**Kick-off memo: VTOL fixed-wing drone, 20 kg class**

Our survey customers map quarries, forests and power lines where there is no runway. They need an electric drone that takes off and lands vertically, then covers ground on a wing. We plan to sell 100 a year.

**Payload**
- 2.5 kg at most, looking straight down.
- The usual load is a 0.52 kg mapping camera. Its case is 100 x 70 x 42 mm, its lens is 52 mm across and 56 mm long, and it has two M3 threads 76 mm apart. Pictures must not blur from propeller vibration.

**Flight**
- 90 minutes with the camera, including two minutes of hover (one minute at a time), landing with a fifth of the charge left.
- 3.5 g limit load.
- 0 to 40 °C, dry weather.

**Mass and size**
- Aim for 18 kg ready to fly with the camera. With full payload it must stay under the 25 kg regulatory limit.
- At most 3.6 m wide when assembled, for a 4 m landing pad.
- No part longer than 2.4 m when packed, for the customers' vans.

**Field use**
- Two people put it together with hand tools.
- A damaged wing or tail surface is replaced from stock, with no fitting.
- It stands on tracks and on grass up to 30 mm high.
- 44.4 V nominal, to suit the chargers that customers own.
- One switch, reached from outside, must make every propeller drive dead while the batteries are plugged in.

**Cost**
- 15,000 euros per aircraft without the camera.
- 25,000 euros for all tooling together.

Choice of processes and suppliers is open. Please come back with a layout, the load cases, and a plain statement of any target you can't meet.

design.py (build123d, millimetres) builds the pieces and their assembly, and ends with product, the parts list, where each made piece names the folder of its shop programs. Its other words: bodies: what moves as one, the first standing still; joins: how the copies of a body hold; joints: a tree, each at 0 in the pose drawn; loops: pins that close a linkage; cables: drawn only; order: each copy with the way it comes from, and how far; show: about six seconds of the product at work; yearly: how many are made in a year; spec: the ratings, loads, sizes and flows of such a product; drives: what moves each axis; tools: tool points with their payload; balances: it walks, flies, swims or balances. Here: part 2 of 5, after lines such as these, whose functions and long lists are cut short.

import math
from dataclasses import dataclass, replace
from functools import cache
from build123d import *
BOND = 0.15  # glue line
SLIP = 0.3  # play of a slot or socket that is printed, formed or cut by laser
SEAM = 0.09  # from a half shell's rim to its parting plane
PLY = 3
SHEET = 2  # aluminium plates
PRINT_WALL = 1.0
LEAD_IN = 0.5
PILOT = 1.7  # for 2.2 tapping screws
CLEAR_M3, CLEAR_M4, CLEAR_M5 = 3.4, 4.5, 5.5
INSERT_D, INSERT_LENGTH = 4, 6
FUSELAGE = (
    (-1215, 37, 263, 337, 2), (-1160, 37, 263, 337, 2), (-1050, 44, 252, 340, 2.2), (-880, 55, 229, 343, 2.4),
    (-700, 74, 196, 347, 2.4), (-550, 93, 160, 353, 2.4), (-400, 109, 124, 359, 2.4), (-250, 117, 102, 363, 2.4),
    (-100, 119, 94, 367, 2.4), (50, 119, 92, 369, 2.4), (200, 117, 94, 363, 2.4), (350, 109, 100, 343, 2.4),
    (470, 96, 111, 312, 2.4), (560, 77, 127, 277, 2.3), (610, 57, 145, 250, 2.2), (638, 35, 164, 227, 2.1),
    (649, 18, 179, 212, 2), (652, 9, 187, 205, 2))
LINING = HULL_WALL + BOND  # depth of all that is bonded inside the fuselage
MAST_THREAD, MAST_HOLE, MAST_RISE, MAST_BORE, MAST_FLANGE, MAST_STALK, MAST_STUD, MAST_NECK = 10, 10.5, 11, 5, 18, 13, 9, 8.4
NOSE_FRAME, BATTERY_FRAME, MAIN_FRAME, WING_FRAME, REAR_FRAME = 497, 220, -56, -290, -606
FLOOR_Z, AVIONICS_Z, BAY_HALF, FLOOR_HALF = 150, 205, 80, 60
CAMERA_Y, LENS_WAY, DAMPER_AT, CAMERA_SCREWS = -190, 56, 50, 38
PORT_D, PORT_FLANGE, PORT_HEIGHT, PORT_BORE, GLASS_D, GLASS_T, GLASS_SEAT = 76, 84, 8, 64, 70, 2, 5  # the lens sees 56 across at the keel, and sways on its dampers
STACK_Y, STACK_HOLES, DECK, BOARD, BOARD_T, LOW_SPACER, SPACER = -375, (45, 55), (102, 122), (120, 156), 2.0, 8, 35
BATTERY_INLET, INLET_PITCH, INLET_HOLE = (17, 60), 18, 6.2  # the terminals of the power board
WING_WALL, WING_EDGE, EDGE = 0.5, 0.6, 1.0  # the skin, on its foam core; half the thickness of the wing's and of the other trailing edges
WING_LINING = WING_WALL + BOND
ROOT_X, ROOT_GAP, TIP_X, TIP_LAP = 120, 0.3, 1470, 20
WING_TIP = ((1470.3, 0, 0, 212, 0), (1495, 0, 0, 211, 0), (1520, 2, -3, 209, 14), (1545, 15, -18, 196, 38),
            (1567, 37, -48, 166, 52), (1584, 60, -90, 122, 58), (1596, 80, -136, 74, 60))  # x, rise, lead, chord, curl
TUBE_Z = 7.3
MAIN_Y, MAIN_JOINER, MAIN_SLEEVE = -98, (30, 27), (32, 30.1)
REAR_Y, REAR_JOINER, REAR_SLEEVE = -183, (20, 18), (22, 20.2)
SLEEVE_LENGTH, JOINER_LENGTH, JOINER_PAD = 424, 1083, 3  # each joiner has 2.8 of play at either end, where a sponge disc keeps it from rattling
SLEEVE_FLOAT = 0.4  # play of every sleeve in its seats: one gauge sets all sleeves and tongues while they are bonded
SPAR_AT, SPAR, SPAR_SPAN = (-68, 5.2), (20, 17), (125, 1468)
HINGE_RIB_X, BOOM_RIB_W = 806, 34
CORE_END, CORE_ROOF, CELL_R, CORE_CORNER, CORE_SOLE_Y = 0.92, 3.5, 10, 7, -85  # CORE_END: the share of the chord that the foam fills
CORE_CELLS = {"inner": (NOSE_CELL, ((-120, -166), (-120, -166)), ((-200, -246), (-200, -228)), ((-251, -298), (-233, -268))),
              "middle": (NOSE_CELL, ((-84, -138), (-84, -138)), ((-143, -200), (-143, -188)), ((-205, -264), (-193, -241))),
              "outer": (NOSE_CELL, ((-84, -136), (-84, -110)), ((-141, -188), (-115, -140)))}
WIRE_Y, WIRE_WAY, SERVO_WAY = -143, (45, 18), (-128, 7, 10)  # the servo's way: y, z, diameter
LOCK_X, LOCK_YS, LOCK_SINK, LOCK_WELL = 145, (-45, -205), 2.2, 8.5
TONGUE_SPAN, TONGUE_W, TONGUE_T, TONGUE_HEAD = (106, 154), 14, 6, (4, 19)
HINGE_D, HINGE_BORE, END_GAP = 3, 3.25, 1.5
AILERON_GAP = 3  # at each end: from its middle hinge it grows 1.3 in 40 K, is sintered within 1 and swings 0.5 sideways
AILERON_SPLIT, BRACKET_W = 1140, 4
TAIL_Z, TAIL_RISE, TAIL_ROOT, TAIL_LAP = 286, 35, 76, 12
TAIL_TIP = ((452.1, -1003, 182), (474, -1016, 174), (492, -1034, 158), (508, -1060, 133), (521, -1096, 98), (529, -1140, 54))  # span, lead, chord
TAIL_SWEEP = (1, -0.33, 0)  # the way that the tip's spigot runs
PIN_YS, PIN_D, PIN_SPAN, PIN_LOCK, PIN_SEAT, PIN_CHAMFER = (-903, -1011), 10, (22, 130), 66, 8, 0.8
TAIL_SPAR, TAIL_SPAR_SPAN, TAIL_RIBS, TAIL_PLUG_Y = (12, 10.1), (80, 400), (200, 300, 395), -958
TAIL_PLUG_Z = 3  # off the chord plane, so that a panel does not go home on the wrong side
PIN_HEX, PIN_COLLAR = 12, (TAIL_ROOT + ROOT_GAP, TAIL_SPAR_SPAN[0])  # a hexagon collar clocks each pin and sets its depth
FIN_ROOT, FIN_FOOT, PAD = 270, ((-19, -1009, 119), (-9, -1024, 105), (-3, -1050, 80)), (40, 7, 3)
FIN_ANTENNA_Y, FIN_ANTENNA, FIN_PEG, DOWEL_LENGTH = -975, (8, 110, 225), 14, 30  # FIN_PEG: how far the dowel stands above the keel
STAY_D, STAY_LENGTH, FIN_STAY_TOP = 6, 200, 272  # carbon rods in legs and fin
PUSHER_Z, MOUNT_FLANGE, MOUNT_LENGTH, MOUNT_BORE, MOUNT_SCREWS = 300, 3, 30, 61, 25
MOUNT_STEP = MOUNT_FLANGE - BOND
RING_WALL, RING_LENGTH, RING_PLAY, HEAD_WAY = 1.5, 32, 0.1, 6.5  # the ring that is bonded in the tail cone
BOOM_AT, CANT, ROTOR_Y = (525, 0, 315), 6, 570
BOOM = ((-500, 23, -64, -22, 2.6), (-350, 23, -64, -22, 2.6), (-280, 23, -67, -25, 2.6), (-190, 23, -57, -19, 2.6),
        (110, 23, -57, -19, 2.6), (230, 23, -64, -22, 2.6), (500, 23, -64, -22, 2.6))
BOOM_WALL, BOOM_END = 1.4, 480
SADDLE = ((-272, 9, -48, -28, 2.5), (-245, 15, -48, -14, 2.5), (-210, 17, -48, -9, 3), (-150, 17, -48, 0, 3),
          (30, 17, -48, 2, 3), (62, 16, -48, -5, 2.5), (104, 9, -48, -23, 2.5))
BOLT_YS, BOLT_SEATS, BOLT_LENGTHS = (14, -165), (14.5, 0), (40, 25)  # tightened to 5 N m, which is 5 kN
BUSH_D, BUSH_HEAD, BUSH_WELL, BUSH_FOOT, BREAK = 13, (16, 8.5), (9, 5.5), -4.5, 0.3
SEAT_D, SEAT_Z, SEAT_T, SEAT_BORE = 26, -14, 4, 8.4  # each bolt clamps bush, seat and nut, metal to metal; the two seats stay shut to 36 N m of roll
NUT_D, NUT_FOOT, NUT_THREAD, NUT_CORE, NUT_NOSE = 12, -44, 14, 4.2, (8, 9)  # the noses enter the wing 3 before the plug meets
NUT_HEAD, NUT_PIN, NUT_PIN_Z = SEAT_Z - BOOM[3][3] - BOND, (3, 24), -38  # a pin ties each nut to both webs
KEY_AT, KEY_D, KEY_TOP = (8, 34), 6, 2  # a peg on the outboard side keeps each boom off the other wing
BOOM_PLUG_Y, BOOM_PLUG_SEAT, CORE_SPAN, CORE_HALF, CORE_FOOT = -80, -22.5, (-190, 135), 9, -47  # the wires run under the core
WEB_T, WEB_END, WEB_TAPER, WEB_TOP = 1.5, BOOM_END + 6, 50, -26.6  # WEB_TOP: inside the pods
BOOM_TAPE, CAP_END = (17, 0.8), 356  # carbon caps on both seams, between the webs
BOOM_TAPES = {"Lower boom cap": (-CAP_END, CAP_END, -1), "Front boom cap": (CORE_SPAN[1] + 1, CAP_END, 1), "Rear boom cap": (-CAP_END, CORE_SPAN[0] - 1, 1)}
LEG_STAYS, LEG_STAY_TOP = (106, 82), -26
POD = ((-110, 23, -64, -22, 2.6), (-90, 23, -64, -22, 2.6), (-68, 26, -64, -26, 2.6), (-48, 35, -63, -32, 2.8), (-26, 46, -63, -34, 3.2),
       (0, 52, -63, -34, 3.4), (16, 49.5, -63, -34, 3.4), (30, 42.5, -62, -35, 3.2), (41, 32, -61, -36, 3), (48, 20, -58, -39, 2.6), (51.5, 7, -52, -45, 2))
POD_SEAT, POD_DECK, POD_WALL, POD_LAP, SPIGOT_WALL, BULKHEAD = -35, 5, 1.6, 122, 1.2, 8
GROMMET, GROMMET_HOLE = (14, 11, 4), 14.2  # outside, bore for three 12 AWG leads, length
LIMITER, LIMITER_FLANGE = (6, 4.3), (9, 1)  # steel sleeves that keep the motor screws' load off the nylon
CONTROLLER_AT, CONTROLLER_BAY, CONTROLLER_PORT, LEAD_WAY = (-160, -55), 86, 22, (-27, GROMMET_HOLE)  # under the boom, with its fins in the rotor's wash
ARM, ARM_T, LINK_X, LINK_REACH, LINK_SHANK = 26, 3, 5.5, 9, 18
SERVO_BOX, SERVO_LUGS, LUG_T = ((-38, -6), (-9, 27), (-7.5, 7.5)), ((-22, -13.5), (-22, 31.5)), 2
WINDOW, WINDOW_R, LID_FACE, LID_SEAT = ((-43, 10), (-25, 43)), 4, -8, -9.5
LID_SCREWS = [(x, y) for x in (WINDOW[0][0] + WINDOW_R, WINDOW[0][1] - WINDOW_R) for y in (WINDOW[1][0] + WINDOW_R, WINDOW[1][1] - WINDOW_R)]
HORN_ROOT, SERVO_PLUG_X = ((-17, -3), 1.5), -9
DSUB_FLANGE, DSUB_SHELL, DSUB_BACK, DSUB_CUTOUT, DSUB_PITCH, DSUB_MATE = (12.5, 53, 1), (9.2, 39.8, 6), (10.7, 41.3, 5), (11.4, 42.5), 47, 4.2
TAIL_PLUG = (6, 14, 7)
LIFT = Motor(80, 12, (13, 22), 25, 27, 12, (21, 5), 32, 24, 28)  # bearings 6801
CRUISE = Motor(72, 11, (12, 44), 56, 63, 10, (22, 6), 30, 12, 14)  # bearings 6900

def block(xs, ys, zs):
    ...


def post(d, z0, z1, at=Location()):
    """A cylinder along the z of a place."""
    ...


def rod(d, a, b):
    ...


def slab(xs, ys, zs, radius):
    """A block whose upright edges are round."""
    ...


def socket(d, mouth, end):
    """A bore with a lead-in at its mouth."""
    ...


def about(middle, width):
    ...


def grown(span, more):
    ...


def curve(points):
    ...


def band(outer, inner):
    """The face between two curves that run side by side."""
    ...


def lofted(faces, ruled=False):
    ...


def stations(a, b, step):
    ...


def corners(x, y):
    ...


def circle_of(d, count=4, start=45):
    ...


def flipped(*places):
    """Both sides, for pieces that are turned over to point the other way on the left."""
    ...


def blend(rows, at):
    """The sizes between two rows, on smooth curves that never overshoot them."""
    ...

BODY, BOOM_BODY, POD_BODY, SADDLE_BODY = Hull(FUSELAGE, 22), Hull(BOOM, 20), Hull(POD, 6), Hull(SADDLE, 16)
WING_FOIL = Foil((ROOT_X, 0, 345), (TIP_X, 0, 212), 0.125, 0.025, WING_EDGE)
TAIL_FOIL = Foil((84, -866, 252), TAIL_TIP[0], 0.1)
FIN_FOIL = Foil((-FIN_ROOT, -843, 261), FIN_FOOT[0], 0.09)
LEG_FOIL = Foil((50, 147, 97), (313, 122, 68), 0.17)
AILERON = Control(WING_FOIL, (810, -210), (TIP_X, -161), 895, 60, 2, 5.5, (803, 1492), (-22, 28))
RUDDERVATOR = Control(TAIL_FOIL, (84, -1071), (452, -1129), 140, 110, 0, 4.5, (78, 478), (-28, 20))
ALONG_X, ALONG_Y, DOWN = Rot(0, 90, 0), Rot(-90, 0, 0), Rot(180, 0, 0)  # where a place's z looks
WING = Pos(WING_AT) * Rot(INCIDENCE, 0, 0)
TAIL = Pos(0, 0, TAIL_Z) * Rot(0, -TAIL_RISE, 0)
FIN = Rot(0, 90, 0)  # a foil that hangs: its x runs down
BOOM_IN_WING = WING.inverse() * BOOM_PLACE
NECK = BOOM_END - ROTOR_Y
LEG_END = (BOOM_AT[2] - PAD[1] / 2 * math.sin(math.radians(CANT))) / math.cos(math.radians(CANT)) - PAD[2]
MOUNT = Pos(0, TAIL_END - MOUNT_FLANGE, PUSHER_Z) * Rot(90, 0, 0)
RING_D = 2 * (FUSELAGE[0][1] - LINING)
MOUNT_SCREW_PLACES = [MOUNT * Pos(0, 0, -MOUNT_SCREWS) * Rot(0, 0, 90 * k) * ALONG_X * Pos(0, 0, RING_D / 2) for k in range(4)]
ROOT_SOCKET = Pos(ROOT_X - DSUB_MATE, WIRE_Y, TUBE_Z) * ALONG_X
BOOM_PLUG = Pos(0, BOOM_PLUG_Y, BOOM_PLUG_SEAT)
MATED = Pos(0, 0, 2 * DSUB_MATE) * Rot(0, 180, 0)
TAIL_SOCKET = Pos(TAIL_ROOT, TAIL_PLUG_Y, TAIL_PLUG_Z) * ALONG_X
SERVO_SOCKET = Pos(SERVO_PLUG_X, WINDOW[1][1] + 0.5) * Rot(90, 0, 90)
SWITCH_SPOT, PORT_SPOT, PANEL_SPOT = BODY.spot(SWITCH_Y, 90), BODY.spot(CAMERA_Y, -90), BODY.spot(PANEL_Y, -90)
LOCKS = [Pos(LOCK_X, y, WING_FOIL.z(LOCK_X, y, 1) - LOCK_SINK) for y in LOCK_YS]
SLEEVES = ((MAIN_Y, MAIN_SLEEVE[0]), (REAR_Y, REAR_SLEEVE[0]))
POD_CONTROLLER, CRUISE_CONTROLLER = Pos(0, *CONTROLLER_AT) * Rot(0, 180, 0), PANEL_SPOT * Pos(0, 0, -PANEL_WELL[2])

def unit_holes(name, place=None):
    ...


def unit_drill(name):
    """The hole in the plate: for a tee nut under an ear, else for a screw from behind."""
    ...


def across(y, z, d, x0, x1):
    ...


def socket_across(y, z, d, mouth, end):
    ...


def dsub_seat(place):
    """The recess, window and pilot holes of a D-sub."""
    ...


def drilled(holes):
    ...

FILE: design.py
def make_payload_plate():
    with BuildPart() as plate:
        with BuildSketch():
            RectangleRounded(2 * DAMPER_AT + 14, 2 * DAMPER_AT + 14, 7)
            Circle(LENS_WAY / 2, mode=Mode.SUBTRACT)
            with Locations(*corners(DAMPER_AT, DAMPER_AT), (CAMERA_SCREWS, 0), (-CAMERA_SCREWS, 0)):
                Circle(CLEAR_M3 / 2, mode=Mode.SUBTRACT)
            with Locations((0, 43), (0, -43)):
                SlotOverall(76, 14, mode=Mode.SUBTRACT)
        extrude(amount=SHEET)
    return plate.part


def make_lens_port():
    """Holds the window in the belly."""
    span = about(CAMERA_Y, PORT_FLANGE + 16)
    with BuildPart() as port:
        add(post(PORT_D - 2 * BOND, 1 - PORT_HEIGHT, 1, PORT_SPOT) & BODY.solid(*span))
        add(post(PORT_FLANGE, -PORT_HEIGHT, 1, PORT_SPOT) & BODY.solid(*span, LINING))
        add([post(PORT_BORE, -PORT_HEIGHT, 1, PORT_SPOT), PORT_SPOT * socket(GLASS_D + 2 * BOND, (0, 0, -PORT_HEIGHT), (0, 0, -GLASS_SEAT))], mode=Mode.SUBTRACT)
    return port.part


STACK = [Pos(x, STACK_Y + y) for x, y in corners(*STACK_HOLES)]


def make_avionics_floor():
    rear, front = REAR_FRAME + PLY / 2, WING_FRAME + PLY / 2
    drills = ((CLEAR_M3, STACK), *((unit_drill(name), unit_holes(name)) for name in ("Radar", "Servo regulator")))
    with BuildPart() as floor:
        with BuildSketch():
            with Locations((0, (rear + front) / 2)):
                Rectangle(2 * FLOOR_HALF, front - rear)
            with Locations((0, rear)):
                Rectangle(78, 2 * PLY)
            with Locations((0, STACK_Y)):
                RectangleRounded(68, 110, 14, mode=Mode.SUBTRACT)
            with Locations((-42, -482), (42, -482)):
                SlotOverall(60, 18, rotation=90, mode=Mode.SUBTRACT)
            with Locations((23, -556)):
                RectangleRounded(56, 72, 10, mode=Mode.SUBTRACT)  # the radar comes out through it
            for d, holes in drills:
                with Locations([(hole.position.X, hole.position.Y) for hole in holes]):
                    Circle(d / 2, mode=Mode.SUBTRACT)
        extrude(amount=PLY)
    return floor.part


def make_deck():
    """The middle and the top deck are alike.."""
    holes = [hole.position for name in ("Autopilot", "Satellite receiver", "Radio") for hole in unit_holes(name)]
    with BuildPart() as deck:
        with BuildSketch():
            RectangleRounded(*DECK, 6)
            with Locations(*corners(*STACK_HOLES), *((p.X, p.Y - STACK_Y) for p in holes)):
                Circle(CLEAR_M3 / 2, mode=Mode.SUBTRACT)
            with Locations((38, 0), (-38, 0)):
                SlotOverall(86, 14, rotation=90, mode=Mode.SUBTRACT)
            with Locations((0, 49), (0, -49)):
                SlotOverall(60, 12, mode=Mode.SUBTRACT)
            SlotOverall(52, 22, rotation=90, mode=Mode.SUBTRACT)
        extrude(amount=SHEET)
    return deck.part


def make_power_board():
    with BuildPart() as board:
        with BuildSketch():
            Rectangle(*BOARD)
            with Locations(corners(*STACK_HOLES)):
                Circle(1.6, mode=Mode.SUBTRACT)
            with Locations([(side * BATTERY_INLET[0] + x, BATTERY_INLET[1]) for side in (1, -1) for x in about(0, INLET_PITCH)]):
                Circle(INLET_HOLE / 2, mode=Mode.SUBTRACT)
        extrude(amount=BOARD_T)
    return board.part


def make_antenna_mast():
    """z = 0 lies on the skin. Both ends are M10 x 1."""
    r, neck = MAST_THREAD / 2, MAST_NECK / 2
    top = MAST_RISE + MAST_STUD
    with BuildPart() as mast:
        with BuildSketch(Plane.XZ):
            Polygon((MAST_BORE / 2, -MAST_STUD), (r - 0.7, -MAST_STUD), (r, 0.7 - MAST_STUD), (r, -2), (neck, -2), (neck, 0), (MAST_FLANGE / 2, 0), (MAST_FLANGE / 2, 2),
                    (MAST_STALK / 2, 3), (MAST_STALK / 2, MAST_RISE), (neck, MAST_RISE), (neck, MAST_RISE + 2), (r, MAST_RISE + 2), (r, top - 0.7), (r - 0.7, top), (MAST_BORE / 2, top), align=None)
        revolve(axis=Axis.Z)
    return mast.part


RING_BORE = RING_D - 2 * RING_WALL
MOUNT_D = RING_BORE - RING_PLAY
MOUNT_VENTS, MOUNT_VENT_D, MOUNT_CENTRE = circle_of(46, start=0), GROMMET_HOLE, 14


def make_tail_ring():
    """Bonded in the tail cone across both seams. The mount's screws pass the skin and clamp on it. z = 0 is the motor's seat.."""
    outer, inner, rear, front = RING_D / 2, RING_BORE / 2, -MOUNT_STEP, -MOUNT_STEP - RING_LENGTH
    with BuildPart() as ring:
        with BuildSketch(Plane.XZ):
            Polygon((inner + LEAD_IN, rear), (outer, rear), (outer, front), (inner, front), (inner, rear - LEAD_IN), align=None)
        revolve(axis=Axis.Z)
        add([post(CLEAR_M3, -4, 1, MOUNT.inverse() * place) for place in MOUNT_SCREW_PLACES], mode=Mode.SUBTRACT)
    return ring.part


def make_pusher_mount():
    """The firewall: a cup that slides into the tail ring. z = 0 is the motor's seat."""
    rim, spigot, bore = FUSELAGE[0][1], MOUNT_D / 2, MOUNT_BORE / 2
    with BuildPart() as mount:
        with BuildSketch(Plane.XZ):
            Polygon((MOUNT_CENTRE / 2, 0), (rim - 0.5, 0), (rim, -0.5), (rim, -MOUNT_STEP), (spigot, -MOUNT_STEP), (spigot, 1 - MOUNT_LENGTH),
                    (spigot - 1, -MOUNT_LENGTH), (bore, -MOUNT_LENGTH), (bore, -MOUNT_FLANGE), (MOUNT_CENTRE / 2, -MOUNT_FLANGE), align=None)
        revolve(axis=Axis.Z)
        with Locations(circle_of(CRUISE.circle)):
            Hole(CLEAR_M4 / 2, MOUNT_FLANGE + 1)
        with Locations(MOUNT_VENTS):
            Hole(MOUNT_VENT_D / 2, MOUNT_FLANGE + 1)
        add([post(3, -8, 0, MOUNT.inverse() * place) for place in MOUNT_SCREW_PLACES], mode=Mode.SUBTRACT)
    return mount.part


# ---------------------------------------------------------------- wing, in its own frame

TONGUE_PLACES = [Pos(LOCK_X, y, TUBE_Z) for y in LOCK_YS]
TONGUE_SHOULDER, ROOT_RIB_END = TONGUE_SPAN[0] + TONGUE_HEAD[0], TONGUE_SPAN[1] + 3


def tongue_slot(y, x0, x1, width=TONGUE_W):
    return block((x0, x1), about(y, width + SLIP), about(TUBE_Z, TONGUE_T + SLIP))


@cache
def make_right_root_fairing():
    """The stub between the round fuselage and the wing's flat root."""
    start = 70
    bosses = [*(across(y, TUBE_Z, d + 4, start, ROOT_X) for y, d in SLEEVES), block((ROOT_X - 13, ROOT_X), about(WIRE_Y, DSUB_FLANGE[1] + 9), about(TUBE_Z, 18)),
              *(block((TONGUE_SHOULDER, ROOT_X), about(y, TONGUE_HEAD[1] + 2), about(TUBE_Z, 14)) for y in LOCK_YS)]
    with BuildPart() as fairing:
        add(WING_FOIL.solid(start, ROOT_X))
        add(WING_FOIL.solid(start - 1, ROOT_X - 2, 1.5, 0.93).cut(*bosses), mode=Mode.SUBTRACT)
        add(WING.inverse() * BODY.solid(-310, 90, -BOND), mode=Mode.SUBTRACT)
        add([socket_across(y, TUBE_Z, d + SLEEVE_FLOAT, ROOT_X, start) for y, d in SLEEVES], mode=Mode.SUBTRACT)
        add([tongue_slot(y, TONGUE_SHOULDER - 1, ROOT_X + 1) for y in LOCK_YS], mode=Mode.SUBTRACT)
        add([tongue_slot(y, start, TONGUE_SHOULDER, TONGUE_HEAD[1]) for y in LOCK_YS], mode=Mode.SUBTRACT)
        add(dsub_seat(ROOT_SOCKET), mode=Mode.SUBTRACT)
    return fairing.part


def make_tongue():
    """Locks a wing to the fuselage."""
    back, shoulder, tip = (x - LOCK_X for x in (TONGUE_SPAN[0], TONGUE_SHOULDER, TONGUE_SPAN[1]))
    half, head = TONGUE_W / 2, TONGUE_HEAD[1] / 2
    side = [(back, head), (shoulder, head), (shoulder, half), (tip - 3, half), (tip, half - 2)]
    with BuildPart() as tongue:
        with BuildSketch():
            Polygon(*((x, -y) for x, y in side), *side[::-1], align=None)
            Circle(2, mode=Mode.SUBTRACT)
        extrude(amount=TONGUE_T / 2, both=True)
    return tongue.part


def servo_window(control, more=0, zs=(-30, LID_FACE)):
    return control.servo * slab(grown(WINDOW[0], more), grown(WINDOW[1], more), zs, WINDOW_R + more)


def skin_windows():
    """What is routed out of the lower skin, in plan: the servo's window and that of the boom's socket."""
    with BuildSketch() as windows:
        for place, xs, ys, radius in ((AILERON.servo * Pos(0, 0, -14), grown(WINDOW[0], 0.5), grown(WINDOW[1], 0.5), WINDOW_R + 0.5),
                                      (BOOM_IN_WING * BOOM_PLUG * Pos(0, 0, 7), about(0, 15), about(0, DSUB_FLANGE[1] + 3), 2)):
            with Locations(Pos(place.position.X, place.position.Y) * Rot(0, 0, place.orientation.Z) * Pos(sum(xs) / 2, sum(ys) / 2)):
                RectangleRounded(xs[1] - xs[0], ys[1] - ys[0], radius)
    return windows.sketch.faces()


def skin_outline():
    """A skin's trim in plan: root, trailing edge, aileron bay and tip."""
    root, bay = ROOT_X + ROOT_GAP, AILERON.inner[0] - AILERON_GAP / 2
    trailing = [(x, -WING_FOIL.plan(x)[1]) for x in (root, bay)]
    return [(root, 4), *trailing, *((x, AILERON.axis(x).Y + AILERON.lip) for x in (bay, TIP_X)), (TIP_X, 4)]


def skin_holes(side):
    if side < 0:
        return [(BOOM_IN_WING * Pos(*at, -20) * DOWN, d, 12) for at, d in (*(((0, y), SEAT_D + 0.5) for y in BOLT_YS), (KEY_AT, KEY_D + 2))]
    return [*((lock * Pos(0, 0, 5), LOCK_WELL, 8) for lock in LOCKS), *((BOOM_IN_WING * Pos(0, y, z + 10), BUSH_HEAD[0] + 0.5, 12) for y, z in zip(BOLT_YS, BOLT_SEATS))]


@cache
def wing_skin(side):
    """The right wing's upper (1) or lower (-1) skin."""
    with BuildPart() as skin:
        loft([band(*(WING_FOIL.flank(x, side, depth, 1.003, SEAM) for depth in (0, WING_WALL))) for x in stations(ROOT_X - 5, TIP_X + 5, 450)])
        extrude(Face(Wire.make_polygon(skin_outline())), 40, both=True, mode=Mode.INTERSECT)
        if side < 0:
            extrude(skin_windows(), 40, both=True, mode=Mode.SUBTRACT)
        add(drilled(skin_holes(side)), mode=Mode.SUBTRACT)
    return skin.part


def make_right_upper_wing_skin():
    return wing_skin(1)


def make_right_lower_wing_skin():
    return wing_skin(-1)


def tube_bores(mouth, end):
    """Holes for the sleeves and the spar."""
    sleeves = [socket_across(y, TUBE_Z, d + SLEEVE_FLOAT, mouth, end) for y, d in SLEEVES]
    return [*sleeves, socket_across(*SPAR_AT, SPAR[0] + 0.2, mouth, max(end, SPAR_SPAN[0]))]


def joiner_stop(sleeve):
    """A cap on a sleeve's outer end face.."""
    with BuildPart() as stop:
        with BuildSketch():
            Circle(sleeve[0] / 2)
            Circle(3, mode=Mode.SUBTRACT)
        extrude(amount=PLY)
    return stop.part


def make_main_stop():
    return joiner_stop(MAIN_SLEEVE)


def make_rear_stop():
    return joiner_stop(REAR_SLEEVE)


@cache
def make_right_root_rib():
    face, rim, end = ROOT_X + ROOT_GAP, ROOT_X + 14, ROOT_RIB_END
    bosses = [*(across(y, TUBE_Z, d + 4, face, rim) for y, d in SLEEVES), across(*SPAR_AT, SPAR[0] + 4, face, rim),
              block((face, rim - 1), about(WIRE_Y, DSUB_FLANGE[1] + 9), about(TUBE_Z, 18)),
              *(block((face, end + 2), about(y, TONGUE_W + 5), about(TUBE_Z, TONGUE_T + 6)) for y in LOCK_YS),
              *(post(13, -50, 10, lock) for lock in LOCKS)]
    room = WING_FOIL.solid(face + 2, end + 1, WING_LINING + 1.3, 0.9).fuse(block((rim, end + 1), (-400, 10), (-30, 40)))
    with BuildPart() as rib:
        add(WING_FOIL.solid(face, end, WING_LINING, 0.96))
        add(room.cut(*bosses), mode=Mode.SUBTRACT)
        add(tube_bores(rim, face - 1), mode=Mode.SUBTRACT)
        add([tongue_slot(y, face - 1, TONGUE_SPAN[1] + 1) for y in LOCK_YS], mode=Mode.SUBTRACT)
        add([post(d, z0, z1, lock) for lock in LOCKS for d, z0, z1 in ((CLEAR_M4, -22, 1), (LOCK_WELL, 0, 8))], mode=Mode.SUBTRACT)
        add(dsub_seat(ROOT_SOCKET * MATED), mode=Mode.SUBTRACT)
    return rib.part


@cache
def make_right_boom_rib():
    """Carries the boom's bolts into both sleeves and the spar.."""
    x0, x1 = about(BOOM_AT[0], BOOM_RIB_W)
    bolts, key = [BOOM_IN_WING * Pos(0, y) for y in BOLT_YS], BOOM_IN_WING * Pos(KEY_AT)
    seat = BOOM_IN_WING * BOOM_PLUG * MATED
    bosses = [*(across(y, TUBE_Z, d + 4, x0 - 2, x1 + 2) for y, d in SLEEVES), across(*SPAR_AT, SPAR[0] + 4, x0 - 2, x1 + 2), block(about(BOOM_AT[0], 3), (-400, 10), (-30, 40)),
              seat * block(about(0, 20), about(0, DSUB_FLANGE[1] + 9), (-8, 10)), *(post(BUSH_HEAD[0] + 5, -30, 40, bolt) for bolt in bolts), post(KEY_D + 4, -30, KEY_TOP + 3, key),
              *(post(SEAT_D + 4, -30, SEAT_Z + SEAT_T + 3, bolt) for bolt in bolts)]
    with BuildPart() as rib:
        add(WING_FOIL.solid(x0, x1, WING_LINING, 0.95))
        add(WING_FOIL.solid(x0 - 1, x1 + 1, WING_LINING + 1.5, 0.88).cut(*bosses), mode=Mode.SUBTRACT)
        add(tube_bores(x0, x1 + 1), mode=Mode.SUBTRACT)
        add([*(post(d + SLIP, -30, z, bolt) for bolt in bolts for d, z in ((BUSH_D, 30), (SEAT_D, SEAT_Z + SEAT_T + BOND))), post(KEY_D + 1, -30, KEY_TOP + 1, key)], mode=Mode.SUBTRACT)
        add([post(BUSH_HEAD[0] + 0.2, z + BUSH_WELL[1] - BUSH_HEAD[1], 40, bolt) for bolt, z in zip(bolts, BOLT_SEATS)], mode=Mode.SUBTRACT)
        add(dsub_seat(seat), mode=Mode.SUBTRACT)
        add(block(about(BOOM_AT[0], 6), about(WIRE_Y, DSUB_CUTOUT[1]), (-3, 20.5)), mode=Mode.SUBTRACT)
    return rib.part


def bolt_bush(seat):
    """Takes a boom bolt through the wing; z = 0 is the bolt's seat."""
    foot, top = BUSH_FOOT - seat, BUSH_WELL[1]
    shoulder = top - BUSH_HEAD[1]
    with BuildPart() as bush:
        with BuildSketch(Plane.XZ):
            Polygon((CLEAR_M5 / 2, foot), (BUSH_D / 2 - BREAK, foot), (BUSH_D / 2, foot + BREAK), (BUSH_D / 2, shoulder), (BUSH_HEAD[0] / 2, shoulder), (BUSH_HEAD[0] / 2, top - 0.5),
                    (BUSH_HEAD[0] / 2 - 0.5, top), (BUSH_WELL[0] / 2, top), (BUSH_WELL[0] / 2, 0), (CLEAR_M5 / 2, 0), align=None)
        revolve(axis=Axis.Z)
    return bush.part


def make_front_bush():
    return bolt_bush(BOLT_SEATS[0])


def make_rear_bush():
    return bolt_bush(BOLT_SEATS[1])


def make_boom_seat():
    """Bonded in the boom rib from below, against a bush's foot."""
    bore, hub, rim, top = SEAT_BORE / 2, BUSH_D / 2, SEAT_D / 2, BUSH_FOOT - SEAT_Z
    with BuildPart() as seat:
        with BuildSketch(Plane.XZ):
            Polygon((bore + LEAD_IN, 0), (rim, 0), (rim, SEAT_T - BREAK), (rim - BREAK, SEAT_T), (hub, SEAT_T), (hub, top - BREAK), (hub - BREAK, top), (bore, top), (bore, LEAD_IN), align=None)
        revolve(axis=Axis.Z)
    return seat.part


REAR_SPAR_AHEAD = 12.5  # from the hinge to the middle of the rear spar


def make_hinge_rib():
    """Takes the inner end of the aileron's rod. Drawn flat as (y, z).."""
    outer, hinge = HINGE_RIB_X + PLY / 2, AILERON.axis(HINGE_RIB_X)
    with BuildPart() as rib:
        with BuildSketch():
            add(Plane.YZ.offset(outer).to_local_coords(WING_FOIL.section(outer, WING_LINING, 0.93)))
            for at, d in (((hinge.Y, hinge.Z), HINGE_BORE), (SPAR_AT, SPAR[0] + 0.2), (SERVO_WAY[:2], SERVO_WAY[2])):
                with Locations(at):
                    Circle(d / 2, mode=Mode.SUBTRACT)
        extrude(amount=PLY / 2, both=True)
    return rib.part


CORE_SPANS = {"inner": grown((ROOT_RIB_END, BOOM_AT[0] - BOOM_RIB_W / 2), -BOND), "middle": grown((BOOM_AT[0] + BOOM_RIB_W / 2, HINGE_RIB_X - PLY / 2), -BOND),
              "outer": grown((HINGE_RIB_X + PLY / 2, TIP_X - TIP_LAP), -BOND)}


CORE_TUBES = {which: [(*SPAR_AT, SPAR[0] + 0.2), *((y, TUBE_Z, d + SLEEVE_FLOAT) for y, d in SLEEVES if which == "inner")] for which in CORE_SPANS}
SLEEVE_END = ROOT_X + ROOT_GAP + SLEEVE_LENGTH


def core_plan(which):
    """A core from above. The middle one is notched round the sleeves' caps, the outer one has a window for the servo's bay and its lead."""
    x0, x1 = CORE_SPANS[which]
    backs = [(x, AILERON.axis(x).Y + REAR_SPAR_AHEAD + PLY / 2 + BOND if which == "outer" else -(CORE_END - 0.005) * WING_FOIL.plan(x)[1]) for x in (x0, x1)]
    with BuildSketch() as plan:
        Polygon((x0, 2), *backs, (x1, 2), align=None)
        if which == "middle":
            front, back = SPAR_AT[0], REAR_Y - REAR_SLEEVE[0] / 2 - 3
            with Locations((x0 - 10, (front + back) / 2)):
                RectangleRounded(2 * (SLEEVE_END + PLY + 13 - x0), front - back, CORE_CORNER, mode=Mode.SUBTRACT)
        if which == "outer":
            servo, (xs, ys) = AILERON.servo, ((WINDOW[0][0] - 8, WINDOW[0][1] + 3), (WINDOW[1][0] - 3.5, WINDOW[1][1] + 15))
            with Locations(Pos(servo.position.X, servo.position.Y) * Rot(0, 0, servo.orientation.Z) * Pos(sum(xs) / 2, sum(ys) / 2)):
                RectangleRounded(xs[1] - xs[0], ys[1] - ys[0], CORE_CORNER, mode=Mode.SUBTRACT)
    return plan.sketch.face()


def core_sole(which):
    """The board's own face, which stays on the two stringers beside the spar: the core stands on it while it is cut out. It rises with the wing's taper.."""
    (x0, z0), (x1, z1) = ((x, WING_FOIL.z(x, CORE_SOLE_Y, -1, WING_LINING)) for x in CORE_SPANS[which])
    return Pos(x0 + BOND / 2, 0, z0) * Rot(0, -math.degrees(math.atan2(z1 - z0, x1 - x0)), 0) * Pos(-x0, 0, 0)


def cell_roof(which, cell, x, count):
    """Points across a channel's roof, from front to back, each with the centre of a corner's round that touches it there."""
    (x0, x1), depth = CORE_SPANS[which], WING_LINING + CORE_ROOF
    front, back = (a + (b - a) * (x - x0) / (x1 - x0) for a, b in zip(*cell))

    def share_over(y):
        u = WING_FOIL.share(x, y)
        for _ in range(12):
            u += (WING_FOIL.point(x, u, 1, depth + CELL_R).Y - y) / WING_FOIL.plan(x)[1]
        return u
    first, last = share_over(front - CELL_R), share_over(back + CELL_R)
    return [[WING_FOIL.point(x, first + (last - first) * k / count, 1, d) for d in (depth, depth + CELL_R)] for k in range(count + 1)]


def core_cell(which, cell):
    """A channel along a core's underside, which leaves a roof of foam under the upper skin."""
    def section(x):
        roof, edges, feet = cell_roof(which, cell, x, 6), [], []
        for (end, centre), fore in ((roof[0], 1), (roof[-1], -1)):
            wall = centre + Vector(0, fore * CELL_R, 0)
            feet.append(Vector(x, wall.Y, -30))
            edges += [Edge.make_three_point_arc(end, centre + (end + wall - 2 * centre).normalized() * CELL_R, wall), Edge.make_line(wall, feet[-1])]
        return Face(Wire([curve([point for point, _ in roof]), *edges, Edge.make_line(*feet)]))
    return lofted([section(x) for x in grown(CORE_SPANS[which], 1)], ruled=True)


@cache
def wing_core(which):
    """Rigid foam, laid over the tubes. It backs the whole upper skin and carries the lower one on its stringers."""
    x0, x1 = grown(CORE_SPANS[which], 1)
    with BuildPart() as core:
        add(WING_FOIL.solid(x0, x1, WING_LINING, CORE_END))
        extrude(core_sole(which) * core_plan(which), 50, dir=Plane(core_sole(which)).z_dir, mode=Mode.INTERSECT)
        add([core_cell(which, cell) for cell in CORE_CELLS[which]], mode=Mode.SUBTRACT)
        with BuildSketch(Plane.YZ.offset(x0)):
            for y, z, d in CORE_TUBES[which]:
                with Locations((y, z - 20)):
                    SlotCenterToCenter(40, d, rotation=90)
        extrude(amount=x1 - x0, mode=Mode.SUBTRACT)
    return core.part


def make_right_inner_core():
    return wing_core("inner")


def make_right_middle_core():
    return wing_core("middle")


def make_right_outer_core():
    return wing_core("outer")


REAR_SPAR_SPAN = (HINGE_RIB_X + PLY / 2 + 0.2, TIP_X - 0.5)
REAR_SPAR_PLACE = AILERON.frame(AILERON_SPLIT) * Pos(0, REAR_SPAR_AHEAD, 0)
BRACKET_TAB = 7


def make_rear_spar():
    """Closes the wing ahead of the aileron, drawn flat.."""
    def edge(x, side):
        y = AILERON.axis(x).Y + REAR_SPAR_AHEAD - PLY / 2
        p = (REAR_SPAR_PLACE.inverse() * Pos(x, y, WING_FOIL.z(x, y, side, WING_LINING))).position
        return p.X, p.Z
    x0, x1 = REAR_SPAR_SPAN
    with BuildPart() as spar:
        with BuildSketch():
            Polygon(edge(x0, -1), edge(x1, -1), edge(x1, 1), edge(x0, 1), align=None)
            Rectangle(BRACKET_W + 0.2, BRACKET_TAB + 0.2, mode=Mode.SUBTRACT)
        extrude(amount=PLY / 2, both=True)
    return spar.part

def make_hinge_bracket():
    """The aileron's middle hinge."""
    face = REAR_SPAR_AHEAD - PLY / 2
    with BuildPart() as bracket:
        with BuildSketch(Plane.YZ):
            Circle(BRACKET_TAB / 2)
            Rectangle(face + PLY, BRACKET_TAB, align=(Align.MIN, Align.CENTER))
            Circle(HINGE_BORE / 2, mode=Mode.SUBTRACT)
        extrude(amount=BRACKET_W / 2, both=True)
        add(block(about(0, 24), (face - 1.6, face), about(0, 9)))
    return bracket.part


@cache
def make_right_wing_tip():
    def sections(rows, depth=0, end=1):
        numbered = [(k, *row) for k, row in enumerate(rows)]
        close = [blend(numbered, at) for at in stations(0, len(rows) - 1, 0.25)]
        return [Pos(x, 0, rise) * Rot(0, -curl, 0) * WING_FOIL.cut(0, lead, chord, depth, end) for x, rise, lead, chord, curl in close]
    lap, inside = TIP_X - TIP_LAP, TIP_X + 4
    spigot_end, end_wall = 0.66, [size - less for size, less in zip(WING_TIP[-1], (1.5, 2.6, -3, -5, 0))]
    room = lofted(sections([(inside, *WING_TIP[0][1:]), *WING_TIP[1:-1], end_wall], 1.55, 0.87))
    sleeve = across(*SPAR_AT, SPAR[0] + 3.5, lap - 2, inside + 6)
    with BuildPart() as tip:
        loft(sections(WING_TIP))
        loft([WING_FOIL.section(x, WING_LINING + less, spigot_end) for x, less in ((lap, LEAD_IN), (lap + 2, 0), (inside, 0))], ruled=True)
        add(WING_FOIL.solid(lap - 1, inside + 4, WING_LINING + 1.5, spigot_end - 0.02).cut(sleeve), mode=Mode.SUBTRACT)
        add(room.cut(sleeve, AILERON.bore(HINGE_D + 3, TIP_X, TIP_X + 110)), mode=Mode.SUBTRACT)
        add(socket_across(*SPAR_AT, SPAR[0] + 0.2, lap, SPAR_SPAN[1] + 1), mode=Mode.SUBTRACT)
        add(AILERON.bore(HINGE_D + 0.15, TIP_X - 1, TIP_X + 110), mode=Mode.SUBTRACT)
    return tip.part


# ---------------------------------------------------------------- control surfaces and their servos

def control_surface(control, x0, x1, ribs, horn, ends=(3, 3)):
    """A hollow control surface between two stations, with ribs that turn on the hinge rod."""
    walls = sorted([(x0, x0 + ends[0]), (x1 - ends[1], x1), *(about(x, 1.2) for x in ribs), *([about(control.horn_x - 1, 11)] if horn else [])])
    with BuildPart() as surface:
        add(control.solid(x0, x1))
        add([control.solid(a[1], b[0], PRINT_WALL - 0.1, 0.95) for a, b in zip(walls, walls[1:])], mode=Mode.SUBTRACT)
        add(control.bore(HINGE_BORE, x0 - 1, x1 + 1), mode=Mode.SUBTRACT)
        add(rod(4.5, *(control.axis(x) + Vector(0, -12, -0.2 * control.axis(x).Z) for x in (x0 - 1, control.horn_x - 9 if horn else x0 + ends[0] + 2))), mode=Mode.SUBTRACT)
        add(rod(4.5, *(control.axis(x) + Vector(0, -12, -0.2 * control.axis(x).Z) for x in (control.horn_x + 7 if horn else x0 + ends[0] + 3, x1 + 1))), mode=Mode.SUBTRACT)
        if horn:
            add(control.horn * block(about(0, ARM_T + 0.2), grown(HORN_ROOT[0], 0.1), (-20, HORN_ROOT[1])), mode=Mode.SUBTRACT)
    return surface.part


def bracket_notch():
    return AILERON.frame(AILERON_SPLIT) * block(about(0, BRACKET_W + 0.8), (-BRACKET_TAB / 2 - 2, 20), (-20, 20))


@cache
def aileron_length(outer):
    """In two lengths that are bonded at the middle hinge."""
    x0, x1 = (AILERON_SPLIT, WING_TIP[0][0] - AILERON_GAP) if outer else (AILERON.inner[0] + AILERON_GAP / 2, AILERON_SPLIT)
    with BuildPart() as half:
        add(control_surface(AILERON, x0, x1, (1250, 1360) if outer else (975, 1060), not outer, (BRACKET_W + 2, 3) if outer else (3, BRACKET_W + 2)))
        add(bracket_notch(), mode=Mode.SUBTRACT)
    return half.part


def make_right_inner_aileron():
    return aileron_length(False)


def make_right_outer_aileron():
    return aileron_length(True)


@cache
def make_right_ruddervator():
    return control_surface(RUDDERVATOR, RUDDERVATOR.inner[0] + END_GAP, RUDDERVATOR.outer[0] - END_GAP, (220, 300, 380), True)


def make_horn():
    """Drawn flat as (y, z) about the hinge line."""
    (back, front), top = HORN_ROOT
    with BuildPart() as horn:
        with BuildSketch():
            Polygon((front, top), (back, top), (back, -9), (-3.5, -ARM - 2), (3.6, 1.7 - ARM), (front, -11), align=None)
            with Locations((0, -ARM)):
                Circle(4.1)
                Circle(1.25, mode=Mode.SUBTRACT)
        extrude(amount=ARM_T / 2, both=True)
    return horn.part


def plug_pocket(place):
    return place * block(about(0, TAIL_PLUG[0] + 0.2), about(0, TAIL_PLUG[1] + 0.2), (-TAIL_PLUG[2] - 2, TAIL_PLUG[2] + 2))


def servo_walls(control):
    """The walls and posts round a servo, with the seat of its socket, taller than any foil.."""
    with BuildPart() as bay:
        add(slab(grown(WINDOW[0], 2), grown(WINDOW[1], 2), (-25, 25), WINDOW_R + 2))
        add(slab(grown(WINDOW[0], 0.5), grown(WINDOW[1], 0.5), (-26, 26), WINDOW_R + 0.5), mode=Mode.SUBTRACT)
        add([block(about(x + math.copysign(1, x), 7.5), about(y + math.copysign(1, y), 7.5), (LID_FACE, 25)) for x, y in LID_SCREWS])
        add([block(about(x, 7), sorted((y - math.copysign(3.2, y), WINDOW[1][y > 0] + math.copysign(1, y))), (LUG_T / 2, 25)) for x, y in SERVO_LUGS])
        add([post(PILOT, LID_FACE - 1, LID_FACE + 7, Pos(at)) for at in LID_SCREWS], mode=Mode.SUBTRACT)
        add([post(PILOT, 0, LUG_T / 2 + 5.5, Pos(at)) for at in SERVO_LUGS], mode=Mode.SUBTRACT)
        add(block(about(SERVO_PLUG_X, TAIL_PLUG[1] + 3), (WINDOW[1][1] + 1, WINDOW[1][1] + TAIL_PLUG[2]), (-25, 25)))
        add(plug_pocket(SERVO_SOCKET), mode=Mode.SUBTRACT)
        add([across(SERVO_BOX[1][1] - 12, 0, 8, x - 3, x + 3) for x in WINDOW[0]], mode=Mode.SUBTRACT)
    return control.servo * bay.part.solid()


@cache
def make_right_servo_bay():
    with BuildPart() as bay:
        add(servo_walls(AILERON))
        add(WING_FOIL.solid(AILERON.horn_x - 70, AILERON.horn_x + 40, WING_LINING, 0.9), mode=Mode.INTERSECT)
    return bay.part


@cache
def servo_lid(control):
    """Flush in the lower skin."""
    span = control.horn_x - 60, control.horn_x + 50
    bosses = [*(control.servo * block(about(x + math.copysign(2, x), 10), about(y + math.copysign(2, y), 10), (-30, 0)) for x, y in LID_SCREWS),
              *(control.servo * block(about(x, 1.5), grown(WINDOW[1], 1), (-30, 0)) for x in (-28, -14))]
    with BuildPart() as lid:
        add(servo_window(control))
        add(control.foil.solid(*span), mode=Mode.INTERSECT)
        add(control.foil.solid(*grown(span, -1), 1.2, 0.9).cut(*bosses), mode=Mode.SUBTRACT)
        add([post(d, z0, z1, control.servo * Pos(at)) for at in LID_SCREWS for d, z0, z1 in ((2.4, -30, 0), (4.8, -30, LID_SEAT))], mode=Mode.SUBTRACT)
        add(control.servo * slab(about(0, ARM_T + 2.4), about(0, 30), (-30, 0), 2), mode=Mode.SUBTRACT)
    return lid.part


def make_right_aileron_lid():
    return servo_lid(AILERON)


def make_right_ruddervator_lid():
    return servo_lid(RUDDERVATOR)


# ---------------------------------------------------------------- tail

def collar_pocket(y):
    with BuildSketch(Plane.YZ.offset(PIN_COLLAR[1])) as hexagon:
        with Locations((y, 0)):
            RegularPolygon((PIN_HEX + SLIP) / 2, 6, major_radius=False)
    return Solid.extrude(hexagon.sketch.face(), (PIN_COLLAR[0] - PIN_COLLAR[1] - 1, 0, 0))


@cache
def make_right_tail_panel():
    """A shell with ribs, a rear spar, two sleeves and the servo's bay. Its inside is."""
    root, hinged, joint = TAIL_ROOT + ROOT_GAP, RUDDERVATOR.inner[0], RUDDERVATOR.outer[0]
    cove, rear_spar = (Solid.extrude(RUDDERVATOR.gap(x, joint + 3, ahead).moved(Pos(0, 0, -20)), (0, 0, 40)) for x, ahead in ((hinged, RUDDERVATOR.lip), (root, 10.5)))
    ribs = [block(about(x, 1.2), (-1200, -850), (-20, 20)).cut(across(RUDDERVATOR.axis(x).Y + 30, 0, 9, x - 2, x + 2), across(TAIL_FOIL.plan(x)[0] - 17, 0, 6, x - 2, x + 2)) for x in TAIL_RIBS]
    sleeves = [across(PIN_YS[0], 0, PIN_D + 3, root, PIN_SPAN[1] + 2), block((root, PIN_SPAN[1]), about(PIN_YS[0], 4), (-20, 20)),
               across(PIN_YS[1], 0, TAIL_SPAR[0] + 2.4, root, TAIL_SPAR_SPAN[1] + 2), block((root, TAIL_SPAR_SPAN[1] + 2), about(PIN_YS[1], 9), (-20, 20))]
    room = TAIL_FOIL.solid(root + 5, joint + 1, PRINT_WALL, 0.85).cut(rear_spar).cut(*ribs).cut(*sleeves).cut(servo_walls(RUDDERVATOR))
    with BuildPart() as panel:
        add(TAIL_FOIL.solid(root, joint))
        add(room, mode=Mode.SUBTRACT)
        add(cove, mode=Mode.SUBTRACT)
        add(RUDDERVATOR.bore(2 * RUDDERVATOR.radius(joint) + 1.4, hinged - 5, joint + 5) & block((hinged, joint + 2), (-1200, -1000), about(0, 16)), mode=Mode.SUBTRACT)
        add(socket(HINGE_D + 0.15, RUDDERVATOR.axis(hinged), RUDDERVATOR.axis(RUDDERVATOR.rod[0] - 0.3)), mode=Mode.SUBTRACT)
        add(servo_window(RUDDERVATOR, 0.4), mode=Mode.SUBTRACT)
        add([socket_across(PIN_YS[0], 0, PIN_D + 0.2, PIN_COLLAR[1], PIN_SPAN[1] + 0.5), across(PIN_YS[1], 0, TAIL_SPAR[0] + 0.2, root, TAIL_SPAR_SPAN[1])], mode=Mode.SUBTRACT)
        add([collar_pocket(y) for y in PIN_YS], mode=Mode.SUBTRACT)
        add([plug_pocket(TAIL_SOCKET), across(PIN_YS[1] - 28, 0, 8, root - 1, root + 8)], mode=Mode.SUBTRACT)
    return panel.part


@cache
def make_right_tail_tip():
    """Bonded into the panel, which alone fills the printer."""
    def spigot(x, depth, end):
        return Pos(Vector(TAIL_SWEEP) * (x - joint)) * TAIL_FOIL.section(joint, depth, end)
    joint, lining = TAIL_TIP[0][0], PRINT_WALL + BOND
    lap, inside = joint - TAIL_LAP, joint + 3
    room = lofted([TAIL_FOIL.cut(*row, 1.4, 0.86) for row in ((inside + 1, TAIL_TIP[0][1] - 2, TAIL_TIP[0][2]), *TAIL_TIP[1:-2])])
    with BuildPart() as tip:
        loft([TAIL_FOIL.cut(*row) for row in TAIL_TIP])
        loft([spigot(x, lining + less, 0.6) for x, less in ((lap, LEAD_IN), (lap + 2, 0), (inside, 0))], ruled=True)
        loft([spigot(x, lining + 1.6, 0.56) for x in (lap - 1, inside + 3)], mode=Mode.SUBTRACT)
        add(room.cut(RUDDERVATOR.bore(HINGE_D + 3, joint, RUDDERVATOR.rod[1] + 2)), mode=Mode.SUBTRACT)
        add(RUDDERVATOR.bore(HINGE_D + 0.15, joint - 2, 540), mode=Mode.SUBTRACT)
    return tip.part


PIN_LOCKS = [Pos(PIN_LOCK, y, PIN_SEAT) for y in PIN_YS]


@cache
def make_right_tail_fairing():
    start = 30
    bosses = [*(block((start, TAIL_ROOT), about(y, PIN_D + 6), (-20, 20)) for y in PIN_YS), block((TAIL_ROOT - 6, TAIL_ROOT), about(TAIL_PLUG_Y, 19), about(TAIL_PLUG_Z, 11))]
    with BuildPart() as fairing:
        add(TAIL_FOIL.solid(start, TAIL_ROOT))
        add(TAIL_FOIL.solid(start - 1, TAIL_ROOT - 1.5, 1.2, 0.9).cut(*bosses), mode=Mode.SUBTRACT)
        add(TAIL.inverse() * BODY.solid(-1140, -820, -BOND), mode=Mode.SUBTRACT)
        add([socket_across(y, 0, PIN_D + SLIP, TAIL_ROOT, start) for y in PIN_YS], mode=Mode.SUBTRACT)
        add([post(d, z0, z1, lock) for lock in PIN_LOCKS for d, z0, z1 in ((CLEAR_M3, -PIN_SEAT - PIN_D / 2 - 1.5, 1), (6.4, 0, 10))], mode=Mode.SUBTRACT)
        add(plug_pocket(TAIL_SOCKET), mode=Mode.SUBTRACT)
    return fairing.part


def make_tail_pin():
    """Along z from its inner end, with the M3 cross hole of its lock screw square to two flats of the collar.."""
    with BuildPart() as pin:
        Cylinder(PIN_D / 2, PIN_SPAN[1] - PIN_SPAN[0], align=(Align.CENTER, Align.CENTER, Align.MIN))
        chamfer(pin.edges().filter_by(GeomType.CIRCLE), PIN_CHAMFER)
        with BuildSketch(Plane.XY.offset(PIN_COLLAR[0] - PIN_SPAN[0])):
            RegularPolygon(PIN_HEX / 2, 6, major_radius=False)
        extrude(amount=PIN_COLLAR[1] - PIN_COLLAR[0])
        add(rod(3, *((0, y, PIN_LOCK - PIN_SPAN[0]) for y in (-PIN_D, PIN_D))), mode=Mode.SUBTRACT)
    return pin.part


def tail_frame(y):
    """A ring with three spokes: two take the tail pins, the third the fin.."""
    spokes = [*(place * across(y, 0, PIN_D + 4, -2, 80) for place in flipped(TAIL)), post(STAY_D + 5, 200, TAIL_Z + 3, Pos(0, y))]
    with BuildPart() as frame:
        add(BODY.solid(*about(y, 16), LINING))
        add(BODY.solid(*about(y, 18), LINING + 2).cut(*spokes), mode=Mode.SUBTRACT)
        add([place * across(y, 0, PIN_D + SLIP, PIN_SPAN[0] - 1, 80) for place in flipped(TAIL)], mode=Mode.SUBTRACT)
        add(post(STAY_D + 0.2, 200, FIN_STAY_TOP, Pos(0, y)), mode=Mode.SUBTRACT)
    return frame.part


def make_front_tail_frame():
    return tail_frame(PIN_YS[0])


def make_rear_tail_frame():
    return tail_frame(PIN_YS[1])


FIN_DOWEL = Pos(0, PIN_YS[0], BODY.size(PIN_YS[0])[1] + FIN_PEG - DOWEL_LENGTH)


def make_fin():
    """The ventral fin and rear foot. It hides the radio's antenna."""
    peg_y, stay_y = PIN_YS
    dowel_foot = FIN_DOWEL.position.Z
    sleeves = [block((-20, 20), about(stay_y, STAY_D + 6), (FIN_STAY_TOP - STAY_LENGTH - 2, 280)),
               block((-20, 20), about(peg_y, STAY_D + 6), (dowel_foot - 3, 280)), block((-20, 20), about(FIN_ANTENNA_Y, 14), about(FIN_ANTENNA[2] - 12, 16))]
    with BuildPart() as fin:
        loft([FIN * face for face in (FIN_FOIL.section(-FIN_ROOT), *(FIN_FOIL.cut(*row) for row in FIN_FOOT))], ruled=True)
        add((FIN * FIN_FOIL.solid(-FIN_ROOT - 1, FIN_FOOT[0][0] - 2, 1.4, 0.88)).cut(*sleeves), mode=Mode.SUBTRACT)
        add(BODY.solid(-1130, -830, -BOND), mode=Mode.SUBTRACT)
        add(post(STAY_D + 0.2, dowel_foot, 280, Pos(0, peg_y)), mode=Mode.SUBTRACT)
        add(post(STAY_D + 0.2, FIN_STAY_TOP - STAY_LENGTH, 280, Pos(0, stay_y)), mode=Mode.SUBTRACT)
        add(post(FIN_ANTENNA[0] + 0.2, FIN_ANTENNA[2] - 30, 280, Pos(0, FIN_ANTENNA_Y)), mode=Mode.SUBTRACT)
    return fin.part


def make_foot_pad():
    with BuildPart() as pad:
        with BuildSketch():
            SlotOverall(PAD[0], PAD[1], rotation=90)
        extrude(amount=PAD[2])
    return pad.part


# ---------------------------------------------------------------- booms, in their own frame

def boom_holes():
    """For the nuts above and the leg's stays below."""
    return [*((Pos(0, y, BOOM_BODY.size(y)[2] + 2), NUT_D + 0.5, 8) for y in BOLT_YS), *((Pos(0, y, BOOM_BODY.size(y)[1] - 2) * DOWN, STAY_D + 0.5, 8) for y in LEG_STAYS)]


def boom_notches():
    """The openings for the rear controller, the plug and the front controller, in side view."""
    with BuildSketch(Plane.YZ) as notches:
        with Locations((BOOM_PLUG_Y, BOOM_PLUG_SEAT + 10)):
            RectangleRounded(DSUB_FLANGE[1] + 11, 20, 4.5)
        with Locations([(y, CONTROLLER_AT[1] - 10) for y in about(0, 2 * (ROTOR_Y + CONTROLLER_AT[0]))]):
            RectangleRounded(CONTROLLER_BAY, 20, 4.5)
    return notches.sketch.faces().sort_by(Axis.Y)


@cache
def make_right_boom_half():
    """The right half of either boom."""
    with BuildPart() as half:
        loft(BOOM_BODY.half_shell(-BOOM_END, BOOM_END, BOOM_WALL))
        extrude(boom_notches(), 30, dir=(1, 0, 0), both=True, mode=Mode.SUBTRACT)
        add(drilled(boom_holes()), mode=Mode.SUBTRACT)
    return half.part


def make_boom_cap(name):
    """The lower cap's tows are parted round the leg's stays."""
    with BuildPart() as cap:
        loft(BOOM_BODY.tape(*BOOM_TAPES[name], BOOM_WALL, *BOOM_TAPE))
        if BOOM_TAPES[name][2] < 0:
            add([post(STAY_D + 0.5, -80, 0, Pos(0, y)) for y in LEG_STAYS], mode=Mode.SUBTRACT)
    return cap.part


WEB_X, WEB_FOOT = CORE_HALF + BOND, CONTROLLER_AT[1] + POD_WALL + BOND


def make_boom_web():
    """Drawn flat as (y, z)."""
    depth, ys, mouth = BOOM_WALL + BOND + 0.05, stations(-WEB_END, WEB_END, 16), BOOM_END - POD_LAP - 1
    top = [Vector(y, BOOM_BODY.point(y, BOOM_BODY.off_seam(y, WEB_X + WEB_T, depth), depth).Z) for y in ys]
    bottom = [Vector(p.X, sum(BOOM_BODY.size(p.X)[1:3]) - p.Y) for p in top]
    end = [(mouth - WEB_TAPER, -70), (mouth, WEB_FOOT), (WEB_END - 2, WEB_FOOT), (WEB_END, WEB_FOOT + 2), (WEB_END, WEB_TOP - 2), (WEB_END - 2, WEB_TOP), (mouth, WEB_TOP), (mouth - WEB_TAPER, -17)]
    holes = [(y, sum(BOOM_BODY.size(y)[1:3]) / 2) for y in (*range(-324, -190, 26), *range(-132, 0, 26), 48, *range(142, 330, 26))]
    with BuildPart() as web:
        with BuildSketch():
            add(band(curve(top), curve(bottom)))
            Polygon(*end, *((-y, z) for y, z in end[::-1]), align=None, mode=Mode.INTERSECT)
            with Locations(holes):
                Circle(9, mode=Mode.SUBTRACT)
            with Locations([(fore * y, (WEB_FOOT + WEB_TOP) / 2) for fore in (1, -1) for y in range(380, 450, 20)]):
                Circle(6.5, mode=Mode.SUBTRACT)
            with Locations([(y, NUT_PIN_Z) for y in BOLT_YS]):
                Circle(NUT_PIN[0] / 2 + 0.1, mode=Mode.SUBTRACT)
        extrude(amount=WEB_T, dir=(0, 0, 1))
    return web.part


def make_boom_core():
    """The keel that carries nuts, plug and leg, between the webs.."""
    with BuildPart() as core:
        add(BOOM_BODY.solid(*CORE_SPAN, BOOM_WALL + BOND))
        add(block(about(0, 2 * CORE_HALF), grown(CORE_SPAN, 1), (CORE_FOOT, 0)), mode=Mode.INTERSECT)
        with BuildSketch(Plane.YZ):
            for y, length in ((-134, 38), (-22, 48), (50, 48), (124, 14)):
                with Locations((y, -34)):
                    RectangleRounded(length, 20, 5)
        extrude(amount=CORE_HALF + 1, both=True, mode=Mode.SUBTRACT)
        add([post(STAY_D + 2.4, CORE_FOOT - 6.5, CORE_FOOT + 1, Pos(0, y)) for y in LEG_STAYS])
        add(dsub_seat(BOOM_PLUG), mode=Mode.SUBTRACT)
        add(slab(about(0, DSUB_CUTOUT[0] + 1), about(BOOM_PLUG_Y, 64), (-80, BOOM_PLUG_SEAT - 10), 3), mode=Mode.SUBTRACT)
        add([post(NUT_D + SLIP, -80, 0, Pos(0, y)) for y in BOLT_YS], mode=Mode.SUBTRACT)
        add([across(y, NUT_PIN_Z, NUT_PIN[0] + SLIP, *about(0, NUT_PIN[1])) for y in BOLT_YS], mode=Mode.SUBTRACT)
        add([post(STAY_D + 0.2, -80, LEG_STAY_TOP, Pos(0, y)) for y in LEG_STAYS], mode=Mode.SUBTRACT)
    return core.part


def make_boom_nut():
    """A long M5 nut with a broad head, and a tapered nose that locates the boom in the wing."""
    foot, shank, rim, (nose, tip) = NUT_FOOT - SEAT_Z, NUT_D / 2, SEAT_D / 2, (NUT_NOSE[0] / 2, NUT_NOSE[1])
    with BuildPart() as nut:
        with BuildSketch(Plane.XZ):
            Polygon((NUT_CORE / 2, foot), (shank - LEAD_IN, foot), (shank, foot + LEAD_IN), (shank, -NUT_HEAD), (rim, -NUT_HEAD), (rim, -BREAK), (rim - BREAK, 0), (nose, 0),
                    (nose, tip - 2), (nose - 0.7, tip), (CLEAR_M5 / 2, tip), (CLEAR_M5 / 2, 0), (2.5, 0), (2.5, -NUT_THREAD), (NUT_CORE / 2, -NUT_THREAD), align=None)
        revolve(axis=Axis.Z)
        add(across(0, NUT_PIN_Z - SEAT_Z, NUT_PIN[0] + 0.1, -NUT_D, NUT_D), mode=Mode.SUBTRACT)
    return nut.part


@cache
def make_right_saddle():
    """Fairs the boom into the wing."""
    wing = BOOM_IN_WING.inverse() * WING_FOIL.solid(*about(BOOM_AT[0], 80), -BOND)
    with BuildPart() as saddle:
        add(SADDLE_BODY.solid(SADDLE[0][0], SADDLE[-1][0]))
        add(BOOM_BODY.solid(-300, 140, -BOND), mode=Mode.SUBTRACT)
        add(wing, mode=Mode.SUBTRACT)
        add([post(SEAT_D + 2 * SLIP, -30, 0, Pos(0, y)) for y in BOLT_YS], mode=Mode.SUBTRACT)
        add(slab(about(0, 15), about(BOOM_PLUG_Y, DSUB_FLANGE[1] + 3), (-30, 0), 2), mode=Mode.SUBTRACT)
        key = post(KEY_D, BOOM[3][3] + 2, KEY_TOP, Pos(KEY_AT))
        add(key.chamfer(1, None, [key.edges().sort_by(Axis.Z)[-1]]))
    return saddle.part


def make_leg():
    top, stay_foot = LEG_FOIL.root[0], LEG_STAY_TOP - STAY_LENGTH
    sleeves = [*(post(STAY_D + 2.6, stay_foot - 2, 0, Pos(0, y)) for y in LEG_STAYS), *(block((-20, 20), about(y, STAY_D + 1), (stay_foot, 0)) for y in LEG_STAYS)]
    with BuildPart() as leg:
        add(FIN * LEG_FOIL.solid(top, LEG_END))
        add((FIN * LEG_FOIL.solid(top - 1, LEG_END - 6, 1.4, 0.85)).cut(*sleeves), mode=Mode.SUBTRACT)
        add(BOOM_BODY.solid(30, 170, -BOND), mode=Mode.SUBTRACT)
        add([post(STAY_D + 0.2, stay_foot, 0, Pos(0, y)) for y in LEG_STAYS], mode=Mode.SUBTRACT)
    return leg.part


CONTROLLER_HOLES = unit_holes("Lift controller", POD_CONTROLLER)


def make_pod():
    """The motor's pod. Its long spigot is bonded in the boom and on both webs, and seats the controller. The origin is the rotor's centre."""
    ys = [NECK + 0.2, -79, -68, -57, -46, -35, -24, -12, 0, 11, 21, 30, 37, 43, 47, 50, POD[-1][0]]
    lining, lap, web_end = BOOM_WALL + BOND, NECK - POD_LAP, WEB_END - ROTOR_Y
    deck, seat, bay = POD_SEAT - POD_DECK, CONTROLLER_AT[1], about(CONTROLLER_AT[0], CONTROLLER_BAY)
    wells = circle_of(LIFT.circle)
    bosses = [post(LIFT.circle + 14, deck, 0), *(post(LIMITER_FLANGE[0] + 4, -80, deck + 1, well) for well in wells)]
    spigot = [Pos(0, y - BOOM_END) * BOOM_BODY.section(BOOM_END, lining + less) for y, less in ((lap, LEAD_IN), (lap + 2, 0), (NECK + 4, 0))]
    walls = [block((-30, 30), grown(bay, POD_WALL), (-80, seat + POD_WALL)), *(block((-30, 30), (y, y + BULKHEAD), (-80, 0)) for y in (lap, bay[1], web_end - BULKHEAD))]
    with BuildPart() as pod:
        loft([POD_BODY.section(y) for y in ys])
        add(post(LIFT.d - 4, deck - 2, POD_SEAT + 1))
        add(post(LIFT.d + 1, POD_SEAT, 0), mode=Mode.SUBTRACT)
        loft(spigot, ruled=True)
        room = lofted([POD_BODY.section(y, POD_WALL + 0.6) for y in (web_end, *ys[2:-3])]).cut(post(LIFT.d + 4, POD_SEAT - 2, 0))
        add(room.cut(*bosses), mode=Mode.SUBTRACT)
        add(Solid.extrude(Pos(0, web_end - 1 - BOOM_END) * BOOM_BODY.section(BOOM_END, lining + SPIGOT_WALL), (0, lap + 2 - web_end, 0)).cut(*walls), mode=Mode.SUBTRACT)
        add(block((-30, 30), bay, (-80, seat)), mode=Mode.SUBTRACT)
        add([block(about(side * (WEB_X + WEB_T / 2), WEB_T + 2 * BOND), (lap - 1, web_end + 1), (WEB_FOOT - BOND + 0.05, WEB_TOP + 0.1)) for side in (1, -1)], mode=Mode.SUBTRACT)
        add([block(about(0, 15), (lap - 1, web_end + 1), (-48, -29)), slab(about(0, 16), about(CONTROLLER_AT[0], 58), (seat - 1, seat + 3), 3)], mode=Mode.SUBTRACT)
        add([post(2 * INSERT_D, -INSERT_LENGTH - 2, -1, hole) for hole in CONTROLLER_HOLES])
        add([post(INSERT_D, -INSERT_LENGTH - 1, 1, hole) for hole in CONTROLLER_HOLES], mode=Mode.SUBTRACT)
        add([post(d, z0, z1, well) for well in wells for d, z0, z1 in ((LIMITER[0] + SLIP, -80, 0), (LIMITER_FLANGE[0] + 0.6, -80, deck))], mode=Mode.SUBTRACT)
        add([post(LEAD_WAY[1], deck - 3, 0, Pos(0, LEAD_WAY[0])), post(LIFT.shaft + 4, deck - 1, 0)], mode=Mode.SUBTRACT)
    return pod.part
